Subject: Tap connector for insulated overhead lines

Hello,

Our utility customers hang house services and street lighting from bundled, insulated overhead lines. They need an insulation piercing connector that taps an insulated branch off an uncut main without stripping either cable. We expect to sell 300,000 a year, and it may cost us 1.80 euros at the factory gate.

The main is 16 to 95 mm2, 7 to 16 mm over the insulation, and is laid in from the side. The branch is 4 to 50 mm2, 4.3 to 11.5 mm over the insulation, and may come from either direction along the line. Insulation is 1 to 1.8 mm thick, and the largest main conductor measures about 12 mm. The joint must carry what the largest branch carries: 150 A at 1,000 V, and 4.5 kA for one second.

Fitters work from a pole with the main live and the branch unloaded. The connector should reach them as one piece and stay open by itself. They carry insulated 13 and 17 mm sockets but no torque wrench. Correct tightness must not depend on feel, must need no more than 80 N on a 200 mm handle, and must be visible from the ground. Passers-by should not be able to loosen it casually. A crew must be able to remove it, after which it is scrapped.

It hangs in sun, rain and frost for twenty years. It must reach IP67 once fitted and pass the 6 kV test under water of EN 50483. Please keep it under 150 g, and within 100 mm by 60 mm by 60 mm even when open, so that several fit side by side in a bundle.

We make line accessories. We have moulding, press, machining and assembly shops, and regular suppliers of castings, extrusions, rubber, fasteners, springs, heat treatment and plating.

Regards,
Product management

# The design

**What the cables ask for**

The hard case is a thick main with a thin branch. The teeth must stop about 11 mm apart on a 95 mm2 conductor and little more than 1 mm apart on a 4 mm2 one. They must also cross up to 1.8 mm of insulation on each side.

The hand limit allows 80 N × 0.2 m = 16 N m. I aim for 12 N m, or 60 N at the handle. With a nut factor of 0.2, an M8 bolt then pulls 12 / (0.2 × 0.008) = 7.5 kN. At 16 N m it would pull 10 kN, which is 273 MPa on its 36.6 mm2 and easy for class 8.8, with its proof stress of 580 MPa. An M6 at 16 N m would pull 13 kN, or about 660 MPa, which is past its proof stress.

**One bolt between the cables**

Two bolts would hold the jaws parallel and share the load. A second bolt, nut and washer add about 60 g, which takes a 135 g connector past 150 g. The fitter would also have two tightenings to balance. So one bolt stands between the cables, with the main 14 mm to one side and the branch 13.5 mm to the other. If the jaws tilt freely, each cable gets about half the pull, 3.7 to 3.8 kN. At 14 mm, a 16 mm main just touches the 12 mm spring round the bolt, so it cannot lie any closer.

**Jaws that lean**

If the jaws stayed parallel, a 95 mm2 main would hold the branch's points about 9 mm apart, and a 4.3 mm cable would not be touched. So the jaws must tilt. When the seals meet, the points stand 5.0 mm apart at the main and 3.2 mm at the branch. The thick main needs 6 mm more and the thin branch about 2 mm less. That is 8 mm over 27.5 mm, or 16 degrees. I allow 17.5 degrees each way.

No pin is needed. The washer is hollowed like a saddle and slides on an arched nylon pad of 22 mm radius, and the bolt's hole fans out from 10.6 mm long at the jaw's face to 22 mm under the washer. A flat washer would bed on about 14 × 5 mm, roughly 100 MPa, and creep would slacken the joint. The hollow bears on about 160 mm2, or 47 MPa. The washer is 4 mm thick at the bolt, so that it hardly bends across the hole.

**Four blades for the current**

Each blade bites the main at one end and the branch at the other, so current crosses one piece of metal. Its bridge is 1.5 mm thick and 7.7 mm deep at the narrowest, 11.6 mm2. Four give 46 mm2 and 3.2 A/mm2 at 150 A. At 4.5 kA for a second they warm by about 60 K. Two blades in one jaw would be cheaper, but they would warm by about 240 K inside nylon and pierce each cable from one side only.

The blades are chromium-zirconium copper, which is hard enough for teeth and keeps its strength when warm. Tin separates them from aluminium strands. The points stand 4 mm above the plastic grooves. The gullets are 2 mm deep to take the insulation and 1.2 mm wide, so that a punch survives. On the branch, flat-topped side teeth butt against those opposite before the points cut a 4 mm2 core through.

**Keeping water from the punctures**

Loose rubber pads would leave a joint from the blades to the bolt and spring. So an elastomer seal is moulded onto each jaw and bonds to it. It stands 0.9 mm above the points. The side teeth lie buried in it, and the points stand in a 2.2 mm well of silicone grease.

The branch's cut end needs its own cover. It runs into an oval elastomer cap with 1.8 ml of grease behind a thin funnel seal. The cap is oval because a thick branch shifts along the bolt as the teeth sink in. The 60 mm limit leaves the cap 23 mm from its flange's inner face outward, and it takes 17.8 mm. Both sides of the body have a rail, so the cap moves across when the branch comes from the other direction.

**Opening, loading and catching**

A shroud on the upper body guides the lower one and stops it turning with the bolt. Four arms snap into the shroud's windows and stop the jaw after 16 mm, when the seals' lips are 16 mm apart. The arms are 1 mm thick and bend 0.9 mm over 11 mm, a strain of 3 × 1 × 0.9 / (2 × 11²) = 1.1%. The arms straddle the branch with 12 mm between them. A stainless spring of 0.6 N/mm, 40 mm long when free and 31 mm when open, still pushes with about 5 N.

A bolt that ended 4.9 mm inside the nut with the jaw at its stop would come out after four more turns, and could fall from the pole onto someone below. So the bolt runs on through the nut, which is 12.5 mm long, and ends in a threaded steel ring, glued on. The ring meets the nut 0.5 mm after the jaw meets its stop. There 16 N m could press it on the nut with 10 kN, about 130 MPa in shear on its 4 mm of thread. The ring is round, so no socket can turn the bolt from below and bypass the neck that breaks.

**A head that breaks**

A neck turned into the steel bolt would be about 5 mm across. It would need a machining step on every bolt, and the cost aim speaks against that. Instead, a nylon drive head is moulded over the bolt's steel head. Its neck is 10.2 mm outside and 7.3 mm inside at the thinnest ring. At 12 N m it sees 78 MPa in shear, about what this nylon bears.

The 13 mm hexagon then drops off a steep steel cone, and its absence should show from below. A 17 mm hexagon stays for removal, hidden by a soft skirt that pulls off. The drive hexagon is 9 mm long; 20 mm would take the open connector past 100 mm.

**Making 300,000**

Both bodies are flame-retardant, glass-filled nylon, moulded along the bolt's axis. The upper tool's steel passes through the cap rails, which are therefore open toward the head and taper from 1.8 to 1.2 mm. Pockets and channels core the thick places. The lower tool's steel runs along the arms to form their square catches.

The blades are blanked in a die, with one outline for all four. One seal shape serves both jaws. The bolt, nut and washer are cold formed, the ring is bought, and all four are zinc flake coated. Cap, cap seal and skirt are moulded elastomer. The spring is coiled from wire. Silicone grease is bought.

**Putting it together**

1. Mould each body round two blades, the lower one also round the nut.
2. Mould on the seals and grease the teeth.
3. Drop the spring into the lower body and push that into the shroud until it snaps.
4. Mould the drive head on the bolt, snap on the skirt and add the washer, its hollow away from the head.
5. Run the bolt through the nut with the washer's hollow turned to fit the pad's arch, glue the ring on its end and, once the glue has set, unscrew until the jaw is open.
6. Fill the cap with grease, press in its seal and slide it into a rail.

**Check against the brief**

- Main of 7 to 16 mm: entry is met up to about 15 mm. A 16 mm cable touches both the seals' lips and the spring, so its entry is to be tested. If it sticks, the jaws must open further and the main's groove move outward.
- Branch of 4.3 to 11.5 mm from either side: entry to the jaws is met, as 12 mm is free between the arms. Pushing the thickest branch through the cap's 3.7 mm funnel is to be tested.
- Piercing over the whole range: to be tested. Teeth may sink 1.5 mm into 10 and 16 mm2 cores, leaving an estimated three quarters of the section. The washer's friction on the pad could hold back the tilt, so this is to be tested too. At a friction of 0.2 it resists with 7.5 kN × 0.2 × 22 mm = 33 N m. Over the 27.5 mm between the cables, that could leave one of them 1.2 kN short, with about 2.5 kN.
- 150 A and 4.5 kA: the bridges warm by only about 60 K in the short circuit, but the teeth are narrower. Their heating is to be worked out, and contact heating is to be tested.
- IP67 and 6 kV under water: to be tested. Coring leaves 1.5 mm of solid nylon beside the blades at the thinnest.
- Work on a live main: not shown. Nylon and bonded seals part the blades from the bolt, but the branch's teeth turn live once the main is pierced. Safety to the touch is to be tested.
- Handle force: 60 N at the intended torque. The neck must break below 16 N m, but glass-filled nylon 6 is about half as strong again dry as moist. A neck that breaks at 12 N m moist would take about 18 N m dry, or 90 N. So the head needs a plastic that takes up less water, and its spread with moisture and temperature is to be tested.
- Tightness without feel: to be tested, since it hangs on that spread. Visible from the ground: the drive hexagon is gone, but only 7 mm of it stood above the skirt, in the same dark grey. It needs a bright colour, and this is to be tested too.
- Casual loosening: met, as the skirt hides the 17 mm hexagon, which takes a tool to turn. Removal: not shown, as the strength of that nylon hexagon is to be tested. About 16 mm of thread hangs bare below the nut and must pass back through it, so removal is to be tested after weathering too.
- One piece, open by itself: met, as the spring's 5 N exceeds the whole connector's weight of 1.3 N. The ring is there to stop a fitter who keeps unscrewing, before the bolt can fall onto someone below. That hangs on its glue, which is to be tested at 16 N m, also after weathering.
- Mass: met, about 135 g.
- Size: met within 100 by 60 by 60 mm, as it is 94 mm long when open, 54.5 mm along the cables with the cap, and under 55 mm across them even when tilted.
- Twenty years outdoors: to be tested. The washer bears on the nylon pad with 47 MPa, so creep will still take some clamp force, and a joint that slackens at 150 A can overheat and burn. This stays open: before release the clamp force that remains must be tested warm, and if it is too low, a spring washer or a wider washer and pad must make it up.
- 1.80 euros: not costed yet, which must be done before release. The single blade outline, single seal shape, moulded neck and snap assembly serve it.

design.py (build123d, millimetres) builds the pieces and their assembly, and ends with product, the parts list, where each made piece names the folder of its shop programs. Its other words: bodies: what moves as one, the first standing still; joins: how the copies of a body hold; joints: a tree, each at 0 in the pose drawn; after: joints that move first; holds_by: the pair that keeps a setting, or hand, or load; stops: copies that meet at the end of a range; followers: pushed along until they touch; springs: their two ends; order: each copy with the way it comes from, and how far; show: about six seconds of the product at work; stands: false if it is held, hung or bolted down; comes_out: pulls right out; bends: pressed aside as the other moves; in_place: wound, tied or threaded where it sits; yearly: how many are made in a year; spec: the ratings, loads, sizes and flows of such a product; tools: tool points with their payload; fills: oil, gas, sand, potting or vacuum in a vessel, not drawn.

FILE: design.py
"""Single-bolt insulation piercing connector, 1 kV, 150 A: main 16 to 95 mm2, branch 4 to 50 mm2.

The head breaks at 12 N m, when the bolt pulls with about 7.5 kN and the teeth stand 0.2 to 1.5 deep in the strands.
The bolt lies along X and the cables along Y. The jaws' origin is on the bolt's axis, in the back of the upper body.
"""
from math import cos, radians, sqrt, tan

from build123d import *


NYLON = "PA6-GF30 V0"
ELASTOMER = "TPE"  # 65 Shore A in the seals, of a grade that bonds to nylon; 90 in cap and skirt
DRAFT = 0.5
SLOPE = tan(radians(DRAFT))

# Both jaws; the lower one mirrors the upper one about MID_X
JAW_W, JAW_H, MID_X, FACE_X, CABLE_Z = 30.3, 44, 16, 13.5, 13.5
AXIS_Z = JAW_H / 2
MAIN = (-14, 7.5, 9.5)  # groove: z, radius, x of its bottom
BRANCH = (CABLE_Z, 6, 10.4)
GROOVES = (MAIN, BRANCH)
OPEN = 16  # jaw travel from where the seals touch, for a main of 16 across
POCKET_Y, POCKET_W, POCKET_END = 4, 6, 18.2  # coring under the grooves
UPPER_POCKET, LOWER_POCKET = (9.6, 1.8), (7.5, 2.2)  # z where it starts, x of its floor
BOLT_HOLE = 8.6

# Upper body
ROOM_W, UPPER_PARTING, BACK_W, BEVEL_X, EDGE_R = 31, 8, 25, 5.8, 1.2
PAD_H, PAD_L, PAD_W, PAD_R, PAD_FOOT = 5, 32, 22.6, 22, 1
PAD_ARC = 35  # degrees of the crown each way: the tilt and half the washer's hollow
WALL_Y, WALL_Z, WALL_END, WALL_ANGLE = 17.25, -6, 26.3, 55
RAIL_Y, RAIL_R, RAIL_X, SEAM = 19.5, 12.5, 25, 0.2
WINDOW_R, WINDOW_Y, SLOT_R, MOUTH_R, SLOT_Y, SLOT_W = 8.75, 15, 11.2, 9.8, 17.7, 1.8
SILL_L, KEEPER_L, KEEPER_H = 7, 2.4, 1.6  # the inner catches end their way between sill and keeper
ROOF_T, ROOF_END, ROOF_FALL = 1.8, 25, 0.7
ROOF_LEAD = (0.6, 6)  # chamfer under the roof's end
ROOF_POCKET_Z, ROOF_POCKET_W, ROOF_POCKET_PITCH = (20.8, 23.4), 5, 6.4  # coring
CHANNEL_W = 1.8
CHANNELS = ((6.85, -9, 9, -0.5), (14.3, -4.5, 0.6, 5), (14.6, 2.2, 23.4, 5))  # y, z0, z1, floor; the last takes the arms
ROCK = 17.5  # degrees that the jaws can tilt about the centre of the pad's crown; 95 with 4 mm2 takes 16
ROCK_X = PAD_R - PAD_H

# Lower body
LOWER_PARTING, TAPER_X, LOWER_BACK, LOWER_BACK_W = 19.5, 24.5, 31.5, 23.3
ARCH_L, ARCH_FOOT, ARCH_TOP, ARCH_W = 30, 33.5, 38, 19.5
BOSS_D, BOSS_END, END_ANGLE = 18.5, 42.5, 12
CORNER_Y, CORNER_W, CORNER_Z = 9.8, 4, (19.4, 20.8)  # coring
BACK_POCKET_Y, BACK_POCKET_W, BACK_POCKET_Z = 4.8, 6.6, (10, 13.4)  # round the boss
LUG_Z, LUG_END = (-10.8, -8.5), 25.3
ARMS = ((4.4, 6.4, 7.6), (19.6, 19.6, 21.7))  # two a side, astride the branch: z of lower edge, of catch, of upper edge
ARM_T, ARM_GAP, ARM_TIP = 1, 1, 10.5
CATCH_X, CATCH_H, CATCH_LAND, CATCH_PLAY = 13.5, 1.4, 1.2, 0.2
LEDGE_X = CATCH_X + OPEN

# Blades and seals
BLADE_T, BLADE_Y, BLADE_BACK = 1.5, 10, 3  # four bridges of 12 mm2
TOOTH_PROUD, TOOTH_H, TOOTH_TIP, FLANK = 4, 2.8, 0.2, 0.2
GULLET, GULLET_H = 1.2, 2  # wide enough for the die, deep enough for the thickest insulation
POINT_PITCH, NOTCH = 1.2, 0.7  # the middle tooth has two points; a thin core lies in the notch and bears on its floor
RISE = 0.55  # of the side teeth: those of the branch butt with the points 1.1 to 1.4 apart, which spares a 4 mm2 core
SIDE_TEETH = {MAIN: (TOOTH_TIP, 0), BRANCH: (1.6, 8)}  # width of their tops; lean of the outer one, for the rock
TOOTH_BACK = {MAIN: 2, BRANCH: 0.5}  # run of a side tooth's outer flank, which braces it against the round core
SEAL_W, SEAL_LEAN = 26, 1.1
SKIN = 0.9  # over the points; it buries the side teeth, which come through only where the rubber is pressed round them
WELL = 2.2  # holds grease on the middle tooth; the thinnest cable covers it
SEAL_WEB, SEAL_RELIEF, SEAL_TIE = 1.4, 16, -18.7  # open between the blades, so that the pads can bulge
DAB = (2.2, 3.6)  # half height and half width of a dab of grease

# End cap
CAP_X, CAP_L, CAP_W, CAP_H, CAP_DRAFT = 18, 25.5, 18.4, 17.8, 1.5
CAP_WALL, CAP_STEP = 1.5, 0.5
FLANGE_T, FLANGE_R, FLANGE_START = 1.1, 10.8, 5
HEEL = (1.6, 16, 1.6)
PIP_R, PIP_H, PIP_Z, DIMPLE_R, DIMPLE_H, DIMPLE_AT = 2, 0.4, 5.2, 8, 0.2, (5.5, -2.5)
GRIP_X, GRIP_L, GRIP_H = 10, 8, 0.6  # lands on the flange's edges, 0.3 tight in the rail
CAP_Y = SLOT_Y - FLANGE_T / 2
RING_H, RING_T, RING_GRIP = 4, 1.1, 0.3  # the cap seal's rim is tight in the cap's mouth
FUNNEL = ((0, 9.4, 5.9), (3, 5.2, 5.2), (10, 1.8, 1.8))  # z and half axes; it stretches over a branch of 4.3 to 11.5
FUNNEL_WALL = 0.55  # outward and upward
MEMBRANE = 0.8

# Bolt, M8 x 1.25 (ISO 261), and what sits on it
BOLT_D, PITCH, BOLT_L, BOLT_POINT = 8, 1.25, 75.5, 0.8
THREAD_L, HEAD_AF, HEAD_H, COLLAR_D, COLLAR_H = 43, 13, 6.2, 12.5, 1.1
CONE_D, CONE_TIP, CONE_TOP = 9, 5, 11.2  # it cores the neck, and is too steep to hold the broken head
WASHER_D, WASHER_BORE, WASHER_T = 23, 8.6, 4
SADDLE_R, SADDLE_GAP = PAD_R + 0.2, 0.2  # the washer's hollow, and its room over the pad's foot at full tilt
STOP_D, STOP_T, STOP_PLAY = 12.5, 4, 0.5  # the ring that keeps the bolt in the nut; round, so that no socket turns it
DRIVE_AF, DRIVE_TOP, DRIVE_L, RECESS_D, RECESS_DEPTH, RECESS_DOME, HEAD_TURN = 13, 18.5, 9, 9, 2.2, 0.4, 14  # ISO 272 hexagon
HUB_AF, HUB_FOOT, HUB_TOP = 17, 0.2, 7.9  # ISO 272 hexagon that stays for removal
NECK_D = 10.2  # round the cone it breaks at 12 N m
SKIRT_D, SKIRT_L, SKIRT_RIM, SKIRT_STEP, SKIRT_BORE = 23, 11.2, 20.4, 0.8, 17.4
SKIRT_AF, BARB_W, BARB_Z, BARB_BITE, BARB_ANGLE = 17.2, 5, 1.8, 0.5, 35  # it snaps on the hub and pulls off by hand
NUT_AF, NUT_END = 13, 45
NUT_L, NUT_FOOT_D, NUT_FOOT_H = 12.5, 17, 2  # the round foot is moulded into the back, under the boss
SPRING_D, SPRING_WIRE, SPRING_L, SPRING_FREE, SPRING_PLAY = 12, 0.9, 15, 40, 0.8
HEAD_X = -PAD_H - WASHER_T
LOWER_FACE = 2 * MID_X - FACE_X
NUT_X = NUT_END - NUT_L
STOP_X = NUT_END + OPEN + STOP_PLAY
MID_PLANE = Plane.YZ.offset(MID_X)
FACING = Location((2 * MID_X, 0, 0), (0, 0, 180))  # from a place in the upper jaw to that in the lower one
NUT_PLACE = Location((NUT_X, 0, 0), (0, 90, 90))


def block(x0, x1, width, z0, z1, y=0, corner=0, round_end=False):
    """A block that has this section at x0 and narrows by the draft toward x1."""
    with BuildPart(mode=Mode.PRIVATE) as part:
        with BuildSketch(Plane((x0, y, (z0 + z1) / 2), x_dir=(0, 1, 0), z_dir=(x1 - x0, 0, 0))):
            RectangleRounded(width, z1 - z0, corner) if corner else Rectangle(width, z1 - z0)
        extrude(amount=abs(x1 - x0), taper=DRAFT)
        if round_end:
            fillet(part.edges().filter_by(Axis.Y).group_by(Axis.X)[-1], (z1 - z0) / 2 - 0.5)
    return part.part


def moulded_over(form, inserts):
    with BuildPart() as part:
        add(form)
        add(inserts, mode=Mode.SUBTRACT)
    return part.part


def half_chord(radius, depth):
    return sqrt(depth * (2 * radius - depth))


def jaw_hollows(start, floor):
    """The cable grooves and the coring in the face of a jaw."""
    with BuildPart(mode=Mode.PRIVATE) as part:
        with BuildSketch(Plane.XZ):
            for z, radius, bottom in GROOVES:
                with Locations((bottom + radius, z)):
                    Circle(radius)
        extrude(amount=RAIL_Y, both=True)
        split(bisect_by=Plane.YZ.offset(FACE_X), keep=Keep.BOTTOM)
        for side in (-1, 1):
            for span in ((-POCKET_END, -start), (start, POCKET_END)):
                add(block(FACE_X, floor, POCKET_W, *span, side * POCKET_Y, 0.8))
    return part.part


def upper_hollows():
    """The same, with a row of pockets under the roof and a channel on both sides of each blade."""
    with BuildPart(mode=Mode.PRIVATE) as part:
        add(jaw_hollows(*UPPER_POCKET))
        for k in range(4):
            add(block(FACE_X, BLADE_BACK, ROOF_POCKET_W, *ROOF_POCKET_Z, (k - 1.5) * ROOF_POCKET_PITCH, 0.8))
        for y, z0, z1, floor in CHANNELS:
            add([block(FACE_X, floor, CHANNEL_W, z0, z1, side * y, 0.6) for side in (-1, 1)])
    return part.part


def rail_slots():
    """Window, flange slot and mouth of both cap rails, open toward the head. The window guides and stops the catches."""
    low, sill, keeper = CABLE_Z - WINDOW_R, ARMS[0][1] - CATCH_PLAY, ARMS[0][2] + CATCH_PLAY
    with BuildPart(mode=Mode.PRIVATE) as part:
        add(block(0, LEDGE_X, 5, low, CABLE_Z + WINDOW_R, WINDOW_Y + 2.5))
        with BuildSketch(Plane.XZ):
            with Locations((LEDGE_X, 0)):
                Polygon((-SILL_L, low), (0, low), (0, sill), (-KEEPER_L, sill), align=None)
                Polygon((0, keeper), (0, keeper + KEEPER_H), (-KEEPER_L, keeper + KEEPER_H), (-KEEPER_L, keeper + 0.6),
                        (1.2 - KEEPER_L, keeper), align=None)
        extrude(amount=JAW_W, both=True, mode=Mode.SUBTRACT)
        for radius, y, width in ((SLOT_R, SLOT_Y, SLOT_W), (MOUTH_R, SLOT_Y + 2, 4)):
            add(block(0, RAIL_X + radius, width, CABLE_Z - radius, CABLE_Z + radius, y, round_end=True))
        mirror(about=Plane.XZ)
    return part.part


def bolt_slot():
    """The bolt's hole in the upper body fans out toward the pad, so that the jaws can rock."""
    with BuildPart(mode=Mode.PRIVATE) as part:
        for x in (-PAD_H, FACE_X):
            with BuildSketch(Plane.YZ.offset(x)):
                length = 2 * (ROCK_X - x) * tan(radians(ROCK)) + BOLT_D / cos(radians(ROCK))
                SlotOverall(length, BOLT_HOLE + 2 * (FACE_X - x) * SLOPE, rotation=90)
        loft(ruled=True)
    return part.part


def upper_form():
    top, end = CABLE_Z + RAIL_R, RAIL_X + RAIL_R
    with BuildPart() as shroud:
        add(block(UPPER_PARTING, end, 2 * RAIL_Y, CABLE_Z - RAIL_R, top, round_end=True))
        fillet(shroud.edges().filter_by(lambda edge: abs(edge.center().Y) > WALL_Y and edge.center().X > FACE_X), 0.5)
    with BuildPart() as walls:
        add(block(UPPER_PARTING, end, 2 * WALL_Y, WALL_Z, CABLE_Z - WINDOW_R + 1))
        split(bisect_by=Plane((WALL_END, 0, WALL_Z), z_dir=(-tan(radians(WALL_ANGLE)), 0, 1)))
        fillet(walls.edges().sort_by_distance((WALL_END, 0, WALL_Z))[0], 4)
    with BuildPart() as roof:
        add(block(FACE_X, ROOF_END, 2 * RAIL_Y, top - ROOF_T, top + 1))
        tip = roof.faces().sort_by(Axis.X)[-1]
        chamfer(tip.edges().sort_by(Axis.Z)[0], *ROOF_LEAD, reference=tip)
    with BuildPart() as room:  # for the lower body
        add(block(end + 1, FACE_X, ROOM_W + 2 * (end + 1 - FACE_X) * SLOPE, -JAW_H, JAW_H))
        add(roof.part, mode=Mode.SUBTRACT)
    with BuildPart() as pad:  # the washer's hollow slides on its crown
        with BuildSketch(Plane.XZ) as arch:
            with BuildLine():
                crown = CenterArc((ROCK_X, 0), PAD_R, 180 - PAD_ARC, 2 * PAD_ARC)
                Polyline(crown @ 1, (-PAD_FOOT, -PAD_L / 2), (0, -PAD_L / 2), (0, PAD_L / 2), (-PAD_FOOT, PAD_L / 2), crown @ 0)
            make_face()
            fillet(arch.vertices().group_by(Axis.X)[-2], 0.8)
        extrude(amount=BACK_W, both=True)
        with BuildSketch():
            Polygon((0, -BACK_W / 2), (0, BACK_W / 2), (-PAD_H - 0.5, PAD_W / 2), (-PAD_H - 0.5, -PAD_W / 2), align=None)
        extrude(amount=PAD_L, both=True, mode=Mode.INTERSECT)
    with BuildPart() as body:
        for x in (0, FACE_X):  # jaw
            add(block(UPPER_PARTING, x, JAW_W, -AXIS_Z, 0, corner=EDGE_R))
        add(block(UPPER_PARTING, 0, 2 * (RAIL_Y - SEAM), CABLE_Z - RAIL_R, top - SEAM))
        add([block(UPPER_PARTING, 0, 2 * WALL_Y, WALL_Z, CABLE_Z), shroud.part, walls.part])
        split(bisect_by=Plane((BEVEL_X, 0, top - SEAM), z_dir=(ROOF_FALL, 0, -BEVEL_X)))
        fillet(body.edges().group_by(Axis.X)[0].sort_by(Axis.Z)[-1], EDGE_R)
        for side in (-1, 1):  # bevels of the back
            split(bisect_by=Plane((0, side * BACK_W / 2, 0), z_dir=(RAIL_Y - BACK_W / 2, -side * BEVEL_X, 0)))
        add(pad.part)
        for hollow in (room.part, rail_slots(), upper_hollows(), bolt_slot()):
            add(hollow, mode=Mode.SUBTRACT)
    return body.part


def upper_inserts():
    return [Location((0, y, 0), (90, 0, 0)) * make_blade() for y in (-BLADE_Y, BLADE_Y)]


def make_upper_body():
    return moulded_over(upper_form(), upper_inserts())


def lower_hollows():
    """The hollows of the lower body's face, with the room round the arms, the spring's pocket and the bolt's hole."""
    with BuildPart(mode=Mode.PRIVATE) as part:
        add(jaw_hollows(*LOWER_POCKET).mirror(MID_PLANE))
        add([block(LOWER_FACE, TAPER_X + 1, CORNER_W, *CORNER_Z, y, 0.6) for y in (-CORNER_Y, CORNER_Y)])
        for z0, _, z1 in ARMS:
            for y in (-JAW_W / 2, JAW_W / 2):
                add(block(LOWER_FACE, TAPER_X, 2 * (ARM_T + ARM_GAP), z0 - ARM_GAP, z1 + ARM_GAP, y))
        add(catch_ways(), mode=Mode.SUBTRACT)
        for d, end in ((SPRING_D + SPRING_PLAY, FACE_X + SPRING_L), (BOLT_HOLE + 0.2, NUT_X)):
            with BuildSketch(MID_PLANE):
                Circle(d / 2)
            extrude(amount=end - MID_X, taper=DRAFT)
    return part.part


def catch_ways():
    """The ways along the arms through which the mould forms the catches' square shoulders."""
    return [block(TAPER_X, CATCH_X, 6, z0 - ARM_GAP / 2, z1 + ARM_GAP / 2, side * (JAW_W / 2 + 3)) for z0, _, z1 in ARMS for side in (-1, 1)]


def arms():
    """Four arms that snap straight into the windows. Their catches guide the jaw and keep it from the roof."""
    side, root = JAW_W / 2, TAPER_X + 1
    neck = side + (TAPER_X - CATCH_X) * SLOPE
    with BuildPart(mode=Mode.PRIVATE) as part:
        for z0, catch, z1 in ARMS:
            add(block(root, ARM_TIP, 6, z0, z1, side))
            if catch > z0:
                add(block(ARM_TIP, CATCH_X, 6, z0 - 1, catch, neck + 3 - (CATCH_X - ARM_TIP) * SLOPE), mode=Mode.SUBTRACT)
        with BuildSketch():
            Polygon((root, side - ARM_T), (TAPER_X, side), (CATCH_X, neck), (CATCH_X, side + CATCH_H), (CATCH_X - CATCH_LAND, side + CATCH_H),
                    (ARM_TIP, side - 0.1), (ARM_TIP, side - ARM_T + (root - ARM_TIP) * SLOPE), align=None)
        extrude(amount=JAW_H, mode=Mode.INTERSECT)
        mirror(about=Plane.XZ)
    return part.part


def lower_form():
    face, side = LOWER_FACE, JAW_W / 2
    with BuildPart() as body:
        for x in (face, LOWER_BACK):
            add(block(LOWER_PARTING, x, JAW_W, -AXIS_Z, AXIS_Z, corner=EDGE_R))
        for way in (-1, 1):  # tapered ends
            split(bisect_by=Plane((TAPER_X, 0, way * AXIS_Z), z_dir=(-tan(radians(END_ANGLE)), 0, -way)))
        with BuildSketch(Plane.XZ):  # arched back
            with BuildLine():
                arc = ThreePointArc((ARCH_FOOT, -ARCH_L / 2), (ARCH_TOP, 0), (ARCH_FOOT, ARCH_L / 2))
                Polyline(arc @ 1, (LOWER_BACK, ARCH_L / 2 + 0.2), (LOWER_BACK, -ARCH_L / 2 - 0.2), arc @ 0)
            make_face()
        extrude(amount=side, both=True)
        with BuildSketch():  # tapered sides
            Polygon((TAPER_X, side), (LOWER_BACK, LOWER_BACK_W / 2), (ARCH_TOP + 0.5, ARCH_W / 2), (ARCH_TOP + 0.5, RAIL_Y), align=None)
            mirror(about=Plane.XZ)
        extrude(amount=JAW_H, both=True, mode=Mode.SUBTRACT)
        with BuildSketch(Plane.XY.offset(LUG_Z[0])):  # lugs that carry the main groove on under the shroud's walls
            Polygon((face, side - 3), (LUG_END + 3, side - 3), (LUG_END, WALL_Y), (face, WALL_Y + 0.1), align=None)
            mirror(about=Plane.XZ)
        extrude(amount=LUG_Z[1] - LUG_Z[0])
        for y in (-BACK_POCKET_Y, BACK_POCKET_Y):
            pocket = block(ARCH_TOP, LOWER_BACK + 0.3, BACK_POCKET_W, *BACK_POCKET_Z, y, 0.6)
            add([pocket, pocket.mirror(Plane.XY)], mode=Mode.SUBTRACT)
        with BuildSketch(Plane.YZ.offset(LOWER_BACK)):  # boss
            Circle(BOSS_D / 2)
        extrude(amount=BOSS_END - LOWER_BACK, taper=1)
        fillet(body.edges().sort_by(Axis.X)[-1], 0.6)
        with Locations(NUT_PLACE):
            Cylinder(BOLT_D / 2 + 1, NUT_L, align=(Align.CENTER, Align.CENTER, Align.MIN), mode=Mode.SUBTRACT)  # the thread stays free
        add(lower_hollows(), mode=Mode.SUBTRACT)
        add(arms())
    return body.part


def lower_inserts():
    return [*(FACING * blade for blade in upper_inserts()), NUT_PLACE * make_nut()]


def make_lower_body():
    return moulded_over(lower_form(), lower_inserts())


def comb(groove):
    """Corners of the teeth in one groove: a middle tooth with two points, between two side teeth."""
    (z, _, bottom), (land, lean) = groove, SIDE_TEETH[groove]
    tip, point = bottom + TOOTH_PROUD, (POINT_PITCH + TOOTH_TIP) / 2
    root, floor, side = tip - TOOTH_H, tip - GULLET_H, point + FLANK + GULLET
    corners, slope = [], tan(radians(lean))
    for way, fall in ((-1, 0), (1, slope)):
        top = [(tip + RISE + side * slope / 2 - at * fall, at) for at in (side, side + land)]
        half = [(tip - NOTCH, TOOTH_TIP / 2), (tip, point - TOOTH_TIP), (tip, point), (floor, point + FLANK), (floor, side),
                *top, (root, side + land + TOOTH_BACK[groove])]
        corners += [(x, z + way * at) for x, at in half[::way]]
    return corners


def blade_outline():
    """Corners of a blade in the flat: a bridge with a comb at each end."""
    front = comb(MAIN) + comb(BRANCH)
    return [(BLADE_BACK, front[0][1]), *front, (BLADE_BACK, front[-1][1])]


def make_blade():
    with BuildPart() as blade:
        with BuildSketch() as flat:
            Polygon(*blade_outline(), align=None)
            fillet(flat.vertices().group_by(Axis.X)[0], BLADE_T)
        extrude(amount=BLADE_T / 2, both=True)
    return blade.part


def well(z, bottom, y):
    return block(bottom + TOOTH_PROUD + SKIN + 0.2, bottom + TOOTH_PROUD - NOTCH / 2, WELL, z - WELL / 2, z + WELL / 2, y, 0.4)


def seal_form():
    with BuildPart(mode=Mode.PRIVATE) as seal:
        with BuildSketch(Plane.XZ):
            with Locations((FACE_X + SEAL_WEB / 2, 0)):
                Rectangle(SEAL_WEB, 2 * CABLE_Z)
            for z, radius, bottom in GROOVES:
                half = half_chord(radius, FACE_X - bottom)
                with BuildLine():
                    bed = ThreePointArc((FACE_X, z + half), (bottom, z), (FACE_X, z - half))
                    Polyline(bed @ 1, (MID_X, z - half + SEAL_LEAN), (MID_X, z + half - SEAL_LEAN), bed @ 0)
                make_face()
                with Locations((bottom + TOOTH_PROUD + SKIN + radius, z)):
                    Circle(radius, mode=Mode.SUBTRACT)
        extrude(amount=SEAL_W / 2, both=True)
        add(block(MID_X, BLADE_BACK, SEAL_RELIEF, SEAL_TIE, AXIS_Z, corner=0.8), mode=Mode.SUBTRACT)
        add([well(z, bottom, y) for z, _, bottom in GROOVES for y in (-BLADE_Y, BLADE_Y)], mode=Mode.SUBTRACT)
    return seal.part


def make_seal():
    return moulded_over(seal_form(), upper_inserts())


def grease(z, radius, bottom):
    """A dab that fills the well round the middle tooth and stands in the hollow of the seal."""
    blade, pad = Rot(90, 0, 0) * make_blade(), bottom + TOOTH_PROUD + SKIN
    with BuildPart() as dab:
        with BuildSketch(Plane.XZ):
            with Locations((MID_X - 0.35 - DAB[0], z)):
                Ellipse(*DAB)
            split(bisect_by=Plane.ZX.offset(z))
        revolve(axis=Axis((0, 0, z), (1, 0, 0)))
        with Locations((pad + radius, 0, z)):
            Cylinder(radius, SEAL_W - 2 * BLADE_Y, rotation=(90, 0, 0), mode=Mode.INTERSECT)
        add(well(z, bottom, 0))
        add(blade, mode=Mode.SUBTRACT)
    return dab.part


def make_main_grease():
    return grease(*MAIN)


def make_branch_grease():
    return grease(*BRANCH)


def cap_hollow():
    with BuildPart(mode=Mode.PRIVATE) as part:
        for wall, depth in ((CAP_WALL, RING_H), (CAP_WALL + CAP_STEP, CAP_H - CAP_WALL)):
            with BuildSketch():
                SlotOverall(CAP_L - 2 * wall, CAP_W - 2 * wall)
            extrude(amount=depth, taper=CAP_DRAFT)
    return part.part


def make_end_cap():
    start, end = FLANGE_START - CAP_X, RAIL_X + SLOT_R - CAP_X
    with BuildPart() as cap:
        with BuildSketch() as flange:
            with Locations(((start + end) / 2, 0)):
                Rectangle(end - start, 2 * FLANGE_R)
            fillet(flange.vertices().group_by(Axis.X)[-1], FLANGE_R - 0.1)
            with Locations((GRIP_X - CAP_X, 1 - FLANGE_R), (GRIP_X - CAP_X, FLANGE_R - 1)):
                SlotOverall(GRIP_L, 2 * (1 + GRIP_H))
        extrude(amount=FLANGE_T)
        with BuildSketch():
            SlotOverall(CAP_L, CAP_W)
        extrude(amount=CAP_H, taper=CAP_DRAFT)
        fillet(cap.edges().group_by(Axis.Z)[-1], 0.8)
        with Locations((PIP_R - PIP_H - CAP_L / 2, 0, PIP_Z)):
            Sphere(PIP_R)
        with Locations((*DIMPLE_AT, CAP_H + DIMPLE_R - DIMPLE_H)):
            Sphere(DIMPLE_R, rotation=(90, 0, 0), mode=Mode.SUBTRACT)
        add(cap_hollow(), mode=Mode.SUBTRACT)
        with BuildSketch():  # the heel closes the rail's notch
            with Locations((start + HEEL[0] / 2, 0)):
                RectangleRounded(*HEEL[:2], 0.6)
        extrude(amount=-HEEL[2])
    return cap.part


def funnel(wall):
    with BuildPart(mode=Mode.PRIVATE) as part:
        for z, long, short in FUNNEL:
            with BuildSketch(Plane.XY.offset(z + wall)):
                Ellipse(long + wall, short + wall)
        loft(ruled=True)
    return part.part


def funnel_bore():
    top, radius, _ = FUNNEL[-1]
    with BuildPart(mode=Mode.PRIVATE) as part:
        add(funnel(0))
        with Locations((0, 0, top)):
            Cylinder(radius + 0.05, 2 * FUNNEL_WALL)
    return part.part


def make_cap_seal():
    length, width = (size - 2 * CAP_WALL + RING_GRIP for size in (CAP_L, CAP_W))
    with BuildPart() as seal:
        with BuildSketch():
            SlotOverall(length, width)
        extrude(amount=RING_H, taper=CAP_DRAFT)
        with BuildSketch(Plane.XY.offset(MEMBRANE)):
            SlotOverall(length - 2 * RING_T, width - 2 * RING_T)
        extrude(amount=RING_H, taper=-DRAFT, mode=Mode.SUBTRACT)
        add(funnel(FUNNEL_WALL))
        add(funnel_bore(), mode=Mode.SUBTRACT)
    return seal.part


def make_bolt():
    with BuildPart() as bolt:
        for d, z0, z1 in ((BOLT_D, -BOLT_L, 0), (COLLAR_D, 0, COLLAR_H)):
            with Locations((0, 0, (z0 + z1) / 2)):
                Cylinder(d / 2, z1 - z0)
        with Locations((0, 0, (HEAD_H + CONE_TOP) / 2)):
            Cone(CONE_D / 2, CONE_TIP / 2, CONE_TOP - HEAD_H)
        with BuildSketch(Plane.XY.offset(COLLAR_H)):
            RegularPolygon(HEAD_AF / 2, 6, major_radius=False)
        extrude(amount=HEAD_H - COLLAR_H)
        chamfer(bolt.edges().sort_by(Axis.Z)[0], BOLT_POINT)
        fillet(bolt.edges().filter_by_position(Axis.Z, -0.1, 0.1), 0.2)
    return bolt.part


def barbs(play):
    """Two ridges in the skirt, sloped both ways; with play, their notches in the hub."""
    tip, run = HUB_AF / 2 - BARB_BITE - play, 1 / tan(radians(BARB_ANGLE))
    with BuildPart(mode=Mode.PRIVATE) as part:
        with BuildSketch(Plane.YZ):
            Polygon((tip, BARB_Z), (tip + 1, BARB_Z - run), (tip + 1, BARB_Z + run), align=None)
            mirror(about=Plane.YZ)
        extrude(amount=BARB_W / 2 + 3 * play, both=True)
    return part.part


def shear_head_form():
    foot = DRIVE_TOP - DRIVE_L
    with BuildPart(mode=Mode.PRIVATE) as head:
        for af, z0, z1 in ((HUB_AF, HUB_FOOT, foot - 1), (DRIVE_AF, foot - 1, DRIVE_TOP)):
            with BuildSketch(Plane.XY.offset(z0)):
                RegularPolygon(af / 2, 6, major_radius=False)
            extrude(amount=z1 - z0, taper=DRAFT)
        fillet(head.edges().filter_by_position(Axis.Z, foot, DRIVE_TOP + 1), 0.5)
        with BuildSketch(Plane.XZ):  # break groove, and the recess with its domed floor
            Polygon((NECK_D / 2, HUB_TOP + 0.4), (HUB_AF, HUB_TOP - 0.6), (HUB_AF, foot + 0.6), (NECK_D / 2, foot - 0.2), align=None)
            floor, radius = DRIVE_TOP - RECESS_DEPTH, RECESS_D / 2
            with BuildLine():
                dome = TangentArc((0, floor + RECESS_DOME), (radius - 0.4, floor), tangent=(1, 0))
                Polyline(dome @ 1, (radius, DRIVE_TOP), (0, DRIVE_TOP), dome @ 0)
            make_face()
        revolve(axis=Axis.Z, mode=Mode.SUBTRACT)
        add(barbs(0.1), mode=Mode.SUBTRACT)
    return head.part


def make_shear_head():
    return moulded_over(shear_head_form(), make_bolt())


def skirt_socket():
    with BuildPart(mode=Mode.PRIVATE) as part:
        with BuildSketch(Plane.XY.offset(HUB_FOOT)):
            RegularPolygon(SKIRT_AF / 2, 6, major_radius=False)
        extrude(amount=HUB_TOP + 0.2 - HUB_FOOT, taper=DRAFT)
    return part.part


def make_skirt():
    with BuildPart() as skirt:
        with BuildSketch(Plane.XY.offset(HUB_FOOT)):
            Circle(SKIRT_D / 2)
        extrude(amount=SKIRT_L - HUB_FOOT, taper=DRAFT)
        fillet(skirt.edges().sort_by(Axis.Z)[-1], 0.5)
        add(skirt_socket(), mode=Mode.SUBTRACT)
        add(barbs(0))
        for d, depth in ((SKIRT_RIM, SKIRT_STEP), (SKIRT_BORE, SKIRT_L - HUB_TOP)):
            with BuildSketch(Plane((0, 0, SKIRT_L), z_dir=(0, 0, -1))):
                Circle(d / 2)
            extrude(amount=depth, taper=4, mode=Mode.SUBTRACT)
    return skirt.part


def make_washer():
    """Flat under the bolt's head, hollowed to lie on the pad's crown, and relieved where it would meet the pad's foot."""
    with BuildPart() as washer:
        with BuildSketch():
            Circle(WASHER_D / 2)
            Circle(WASHER_BORE / 2, mode=Mode.SUBTRACT)
        extrude(amount=WASHER_T + 2)
        with Locations((0, 0, WASHER_T + SADDLE_R)):
            Cylinder(SADDLE_R, 2 * WASHER_D, rotation=(90, 0, 0), mode=Mode.SUBTRACT)
        relief = WASHER_T + PAD_R - (ROCK_X + PAD_FOOT + SADDLE_GAP) / cos(radians(ROCK))
        for way in (-1, 1):
            split(bisect_by=Plane((0, 0, relief), z_dir=(way * tan(radians(ROCK)), 0, -1)))
    return washer.part


def make_nut():
    with BuildPart() as nut:
        with BuildSketch():
            Circle(NUT_AF / 2 + 1.2)
        extrude(amount=NUT_L)
        chamfer(nut.edges().filter_by(GeomType.CIRCLE), 1)
        with BuildSketch():
            RegularPolygon(NUT_AF / 2, 6, major_radius=False)
        extrude(amount=NUT_L, mode=Mode.INTERSECT)
        with BuildSketch():
            Circle(NUT_FOOT_D / 2)
        extrude(amount=NUT_FOOT_H)
        Hole(BOLT_D / 2)
    return nut.part


def make_stop_ring():
    with BuildPart() as ring:
        with BuildSketch():
            Circle(STOP_D / 2)
            Circle(BOLT_D / 2, mode=Mode.SUBTRACT)
        extrude(amount=STOP_T)
    return ring.part


def make_spring():
    with BuildPart() as spring:
        with BuildSketch():
            Circle(SPRING_D / 2)
            Circle(SPRING_D / 2 - SPRING_WIRE, mode=Mode.SUBTRACT)
        extrude(amount=SPRING_L)
    return spring.part


if __name__ == "__main__":
    upper = Pos(0, 0, AXIS_Z)
    lower = upper * FACING
    head = Pos(HEAD_X, 0, AXIS_Z) * Rot(0, -90, 0) * Rot(0, 0, HEAD_TURN)
    cap = Location((CAP_X, -CAP_Y, AXIS_Z + CABLE_Z), (90, 0, 0))
    places = [jaw * Pos(0, y, 0) for jaw in (upper, lower) for y in (-BLADE_Y, BLADE_Y)]
    blade, seal, main_grease, branch_grease = make_blade(), make_seal(), make_main_grease(), make_branch_grease()
    assembly = Compound(children=[
        upper * make_upper_body(),  # Upper body-1
        upper * make_lower_body(),  # Lower body-1
        *[place * Rot(90, 0, 0) * blade for place in places],  # Blade
        upper * seal,  # Upper seal-1
        lower * seal,  # Lower seal-1
        *[place * main_grease for place in places],  # Main grease
        *[place * branch_grease for place in places],  # Branch grease
        cap * make_end_cap(),  # End cap-1
        cap * make_cap_seal(),  # Cap seal-1
        head * make_bolt(),  # Bolt-1
        head * make_shear_head(),  # Shear head-1
        head * make_skirt(),  # Skirt-1
        Location((HEAD_X, 0, AXIS_Z), (0, 90, 0)) * make_washer(),  # Washer-1
        upper * NUT_PLACE * make_nut(),  # Nut-1
        Location((STOP_X, 0, AXIS_Z), (0, 90, 0)) * make_stop_ring(),  # Stop ring-1
        Location((FACE_X, 0, AXIS_Z), (0, 90, 0)) * make_spring(),  # Spring-1
    ])

TURN = 360 / PITCH  # degrees of the bolt for a millimetre of the jaw
ON_CABLES = -2.8 * TURN  # where the bolt stands on the largest main and a thin branch
SHUT = round(2 * (MID_X - max(x for x, _ in comb(BRANCH))), 2)  # the empty jaws close until the branch's side teeth butt
UNSCREWED = STOP_X - NUT_END  # the ring meets the nut just after the jaw meets its stop
GREASE = {"Main grease": 0.03, "Branch grease": 0.01}
upper_dabs, lower_dabs = ([f"{name}-{k}" for name in GREASE for k in pair] for pair in ((1, 2), (3, 4)))
product = {
    "name": "Insulation piercing connector",
    "yearly": 300000,
    "pieces": {
        "Upper body": {"folder": "upper_body", "material": NYLON, "finish": "#3f404a plastic"},
        "Lower body": {"folder": "lower_body", "material": NYLON, "finish": "#3f404a plastic"},
        "Blade": {"folder": "blade", "material": "copper CuCr1Zr", "finish": "tin"},
        "Upper seal": {"folder": "upper_seal", "material": ELASTOMER, "finish": "#45454c rubber"},
        "Lower seal": {"folder": "lower_seal", "material": ELASTOMER, "finish": "#45454c rubber"},
        **{name: {"bought": f"silicone grease, {grams} g", "material": "silicone", "finish": "#d5e2f0 plastic", "grams": grams}
           for name, grams in GREASE.items()},
        "End cap": {"folder": "end_cap", "material": ELASTOMER, "finish": "#3c3c43 plastic"},
        "Cap seal": {"folder": "cap_seal", "material": ELASTOMER, "finish": "#45454c rubber"},
        "Bolt": {"folder": "bolt", "material": "bolt steel 23MnB4", "finish": "zinc steel",
                 "threads": [{"male": True, "d": BOLT_D, "pitch": PITCH, "from": [0, 0, -BOLT_L], "to": [0, 0, THREAD_L - BOLT_L]}]},
        "Shear head": {"folder": "shear_head", "material": NYLON, "finish": "#3c3c43 plastic"},
        "Skirt": {"folder": "skirt", "material": ELASTOMER, "finish": "#3c3c43 plastic"},
        "Washer": {"folder": "washer", "material": "steel C45", "finish": "zinc steel"},
        "Nut": {"folder": "nut", "material": "cold-heading steel C10C", "finish": "zinc steel",
                "threads": [{"male": False, "d": BOLT_D, "pitch": PITCH, "from": [0, 0, 0], "to": [0, 0, NUT_L]}]},
        "Stop ring": {"bought": "round steel ring, M8 thread, 12.5 x 4 mm", "material": "steel", "finish": "zinc steel", "grams": 2.3},
        "Spring": {"folder": "spring", "material": "stainless steel 304", "finish": "stainless steel"},
    },
    "bodies": {
        "upper jaw": ["Upper body-1", "Blade-1", "Blade-2", "Upper seal-1", *upper_dabs],
        "washer": ["Washer-1"],
        "lower jaw": ["Lower body-1", "Blade-3", "Blade-4", "Lower seal-1", "Nut-1", *lower_dabs],
        "bolt": ["Bolt-1", "Shear head-1", "Skirt-1", "Stop ring-1"],
        "cap": ["End cap-1", "Cap seal-1"],
    },
    "joins": [
        *[["Upper body-1", insert, "overmould"] for insert in ("Blade-1", "Blade-2")],
        *[["Lower body-1", insert, "overmould"] for insert in ("Blade-3", "Blade-4", "Nut-1")],
        ["Upper seal-1", "Upper body-1", "overmould"],  # bonded, so that no joint leads from the blades to spring or bolt
        ["Lower seal-1", "Lower body-1", "overmould"],
        *[[dab, f"Blade-{dab[-1]}", "glue"] for dab in upper_dabs + lower_dabs],
        ["Cap seal-1", "End cap-1", "press"],
        ["Shear head-1", "Bolt-1", "overmould"],
        ["Stop ring-1", "Bolt-1", "glue"],
        ["Skirt-1", "Shear head-1", "snap"],
    ],
    "joints": [
        # there is no pin: the washer rides on the pad's crown, and the two cables set the angle
        {"name": "rock", "type": "hinge", "on": "upper jaw", "moves": "washer", "at": [ROCK_X, 0, AXIS_Z], "axis": [0, 1, 0],
         "range": [-ROCK, ROCK], "after": {"tighten": ON_CABLES}, "holds_by": "load"},
        # the lower jaw slides in the shroud and takes the bolt through the washer
        {"name": "jaw", "type": "slide", "on": "washer", "moves": "lower jaw", "at": [NUT_X, 0, AXIS_Z], "axis": [-1, 0, 0],
         "range": [-OPEN, SHUT]},
        {"name": "tighten", "type": "screw", "on": "lower jaw", "moves": "bolt", "at": [NUT_X, 0, AXIS_Z], "axis": [1, 0, 0],
         "pitch": PITCH, "range": [-UNSCREWED * TURN, SHUT * TURN]},
        # the cap fits the other rail as well, for a branch that comes from this side
        {"name": "cap", "type": "slide", "on": "upper jaw", "moves": "cap", "at": [CAP_X, -CAP_Y, AXIS_Z + CABLE_Z], "axis": [-1, 0, 0],
         "range": [0, RAIL_X + SLOT_R - FLANGE_START], "comes_out": True, "holds_by": ["End cap-1", "Upper body-1"]},
    ],
    "followers": [{"joint": "jaw", "between": ["Bolt-1", "Washer-1"], "toward": -1}],
    "stops": [
        {"joint": "jaw", "at": -OPEN, "between": ["Lower body-1", "Upper body-1"]},
        {"joint": "jaw", "at": SHUT, "between": ["Blade-4", "Blade-1"]},
        *[{"joint": "rock", "at": at, "between": ["Bolt-1", "Upper body-1"]} for at in (-ROCK, ROCK)],
        {"joint": "cap", "at": 0, "between": ["End cap-1", "Upper body-1"]},
        {"joint": "tighten", "at": -UNSCREWED * TURN, "between": ["Stop ring-1", "Nut-1"]},
    ],
    "bends": [["Upper seal-1", "Lower seal-1"],  # the rubber pads squeeze each other, and the grease between them aside
              *[[f"{name}-{k}", f"{name}-{5 - k}"] for name in GREASE for k in (1, 2)]],
    "springs": [{"copy": "Spring-1", "from": ["upper jaw", [FACE_X, 0, AXIS_Z]], "to": ["lower jaw", [FACE_X + SPRING_L, 0, AXIS_Z]]}],
    "order": [
        {"put": ["Upper body-1"]},
        {"put": ["Blade-1", "Blade-2"], "from": [1, 0, 0], "travel": 40},
        {"put": ["Upper seal-1"], "from": [1, 0, 0], "travel": 35},
        {"put": upper_dabs, "in_place": "poured"},
        {"group": "lower jaw", "steps": [
            {"put": ["Lower body-1"]},
            {"put": ["Blade-3", "Blade-4"], "from": [-1, 0, 0], "travel": 20},
            {"put": ["Nut-1"], "from": [1, 0, 0], "travel": 15},
            {"put": ["Lower seal-1"], "from": [-1, 0, 0], "travel": 15},
            {"put": lower_dabs, "in_place": "poured"},
            {"put": ["Spring-1"], "from": [-1, 0, 0], "travel": 20}]},  # it goes in at its free length
        {"put": ["@lower jaw"], "from": [1, 0, 0], "travel": 30},  # its arms bend 0.9 and snap into the windows
        {"group": "bolt", "steps": [
            {"put": ["Bolt-1"]},
            {"put": ["Shear head-1"], "from": [-1, 0, 0], "travel": 20},
            {"put": ["Skirt-1"], "from": [-1, 0, 0], "travel": 25},
            {"put": ["Washer-1"], "from": [1, 0, 0], "travel": 80}]},
        {"put": ["@bolt"], "from": [-1, 0, 0], "travel": 80},
        {"put": ["Stop ring-1"], "from": [1, 0, 0], "travel": 15},
        {"group": "cap", "steps": [{"put": ["End cap-1"]}, {"put": ["Cap seal-1"], "from": [0, 1, 0], "travel": 15}]},
        {"put": ["@cap"], "from": [-1, 0, 0], "travel": 65},
    ],
    "stands": False,  # it hangs on the main cable
    "fills": [{"in": "End cap-1", "of": "silicone grease", "litres": 0.0018}],  # behind the cap seal; the largest branch takes up the rest
    "spec": {  # ratings hold once it is clamped on its cables
        "volts": 1000, "amps": 150, "hz": 50, "ka": 4.5, "watts_lost": 2, "ip": 67, "grams": 135, "size": [94, 54.5, 48],
        "mates": [["Upper seal-1", "main cable 16 to 95 mm2", [MID_X, 0, AXIS_Z + MAIN[0]], [0, 1, 0]],
                  ["Upper seal-1", "branch cable 4 to 50 mm2", [MID_X, 0, AXIS_Z + CABLE_Z], [0, 1, 0]],
                  ["Shear head-1", "hexagon 13"]],
        # the main may be live, the branch must carry no load, and a connector that was taken off is scrapped
        "swap": {"pull": [0, 0, 1], "grip": "Upper body-1", "release": "tighten", "live": True, "tools": True},
        "loads": [{"joint": "tighten", "newton_metres": 12}],
    },
    "show": [
        {"move": {"tighten": -OPEN * TURN}, "seconds": 2},
        {"move": {"tighten": ON_CABLES}, "seconds": 1.4},
        {"move": {"rock": -ROCK}, "seconds": 0.7},
        {"move": {"rock": 0}, "seconds": 0.7},
        {"move": {"tighten": 0}, "seconds": 1.2},
    ],
}
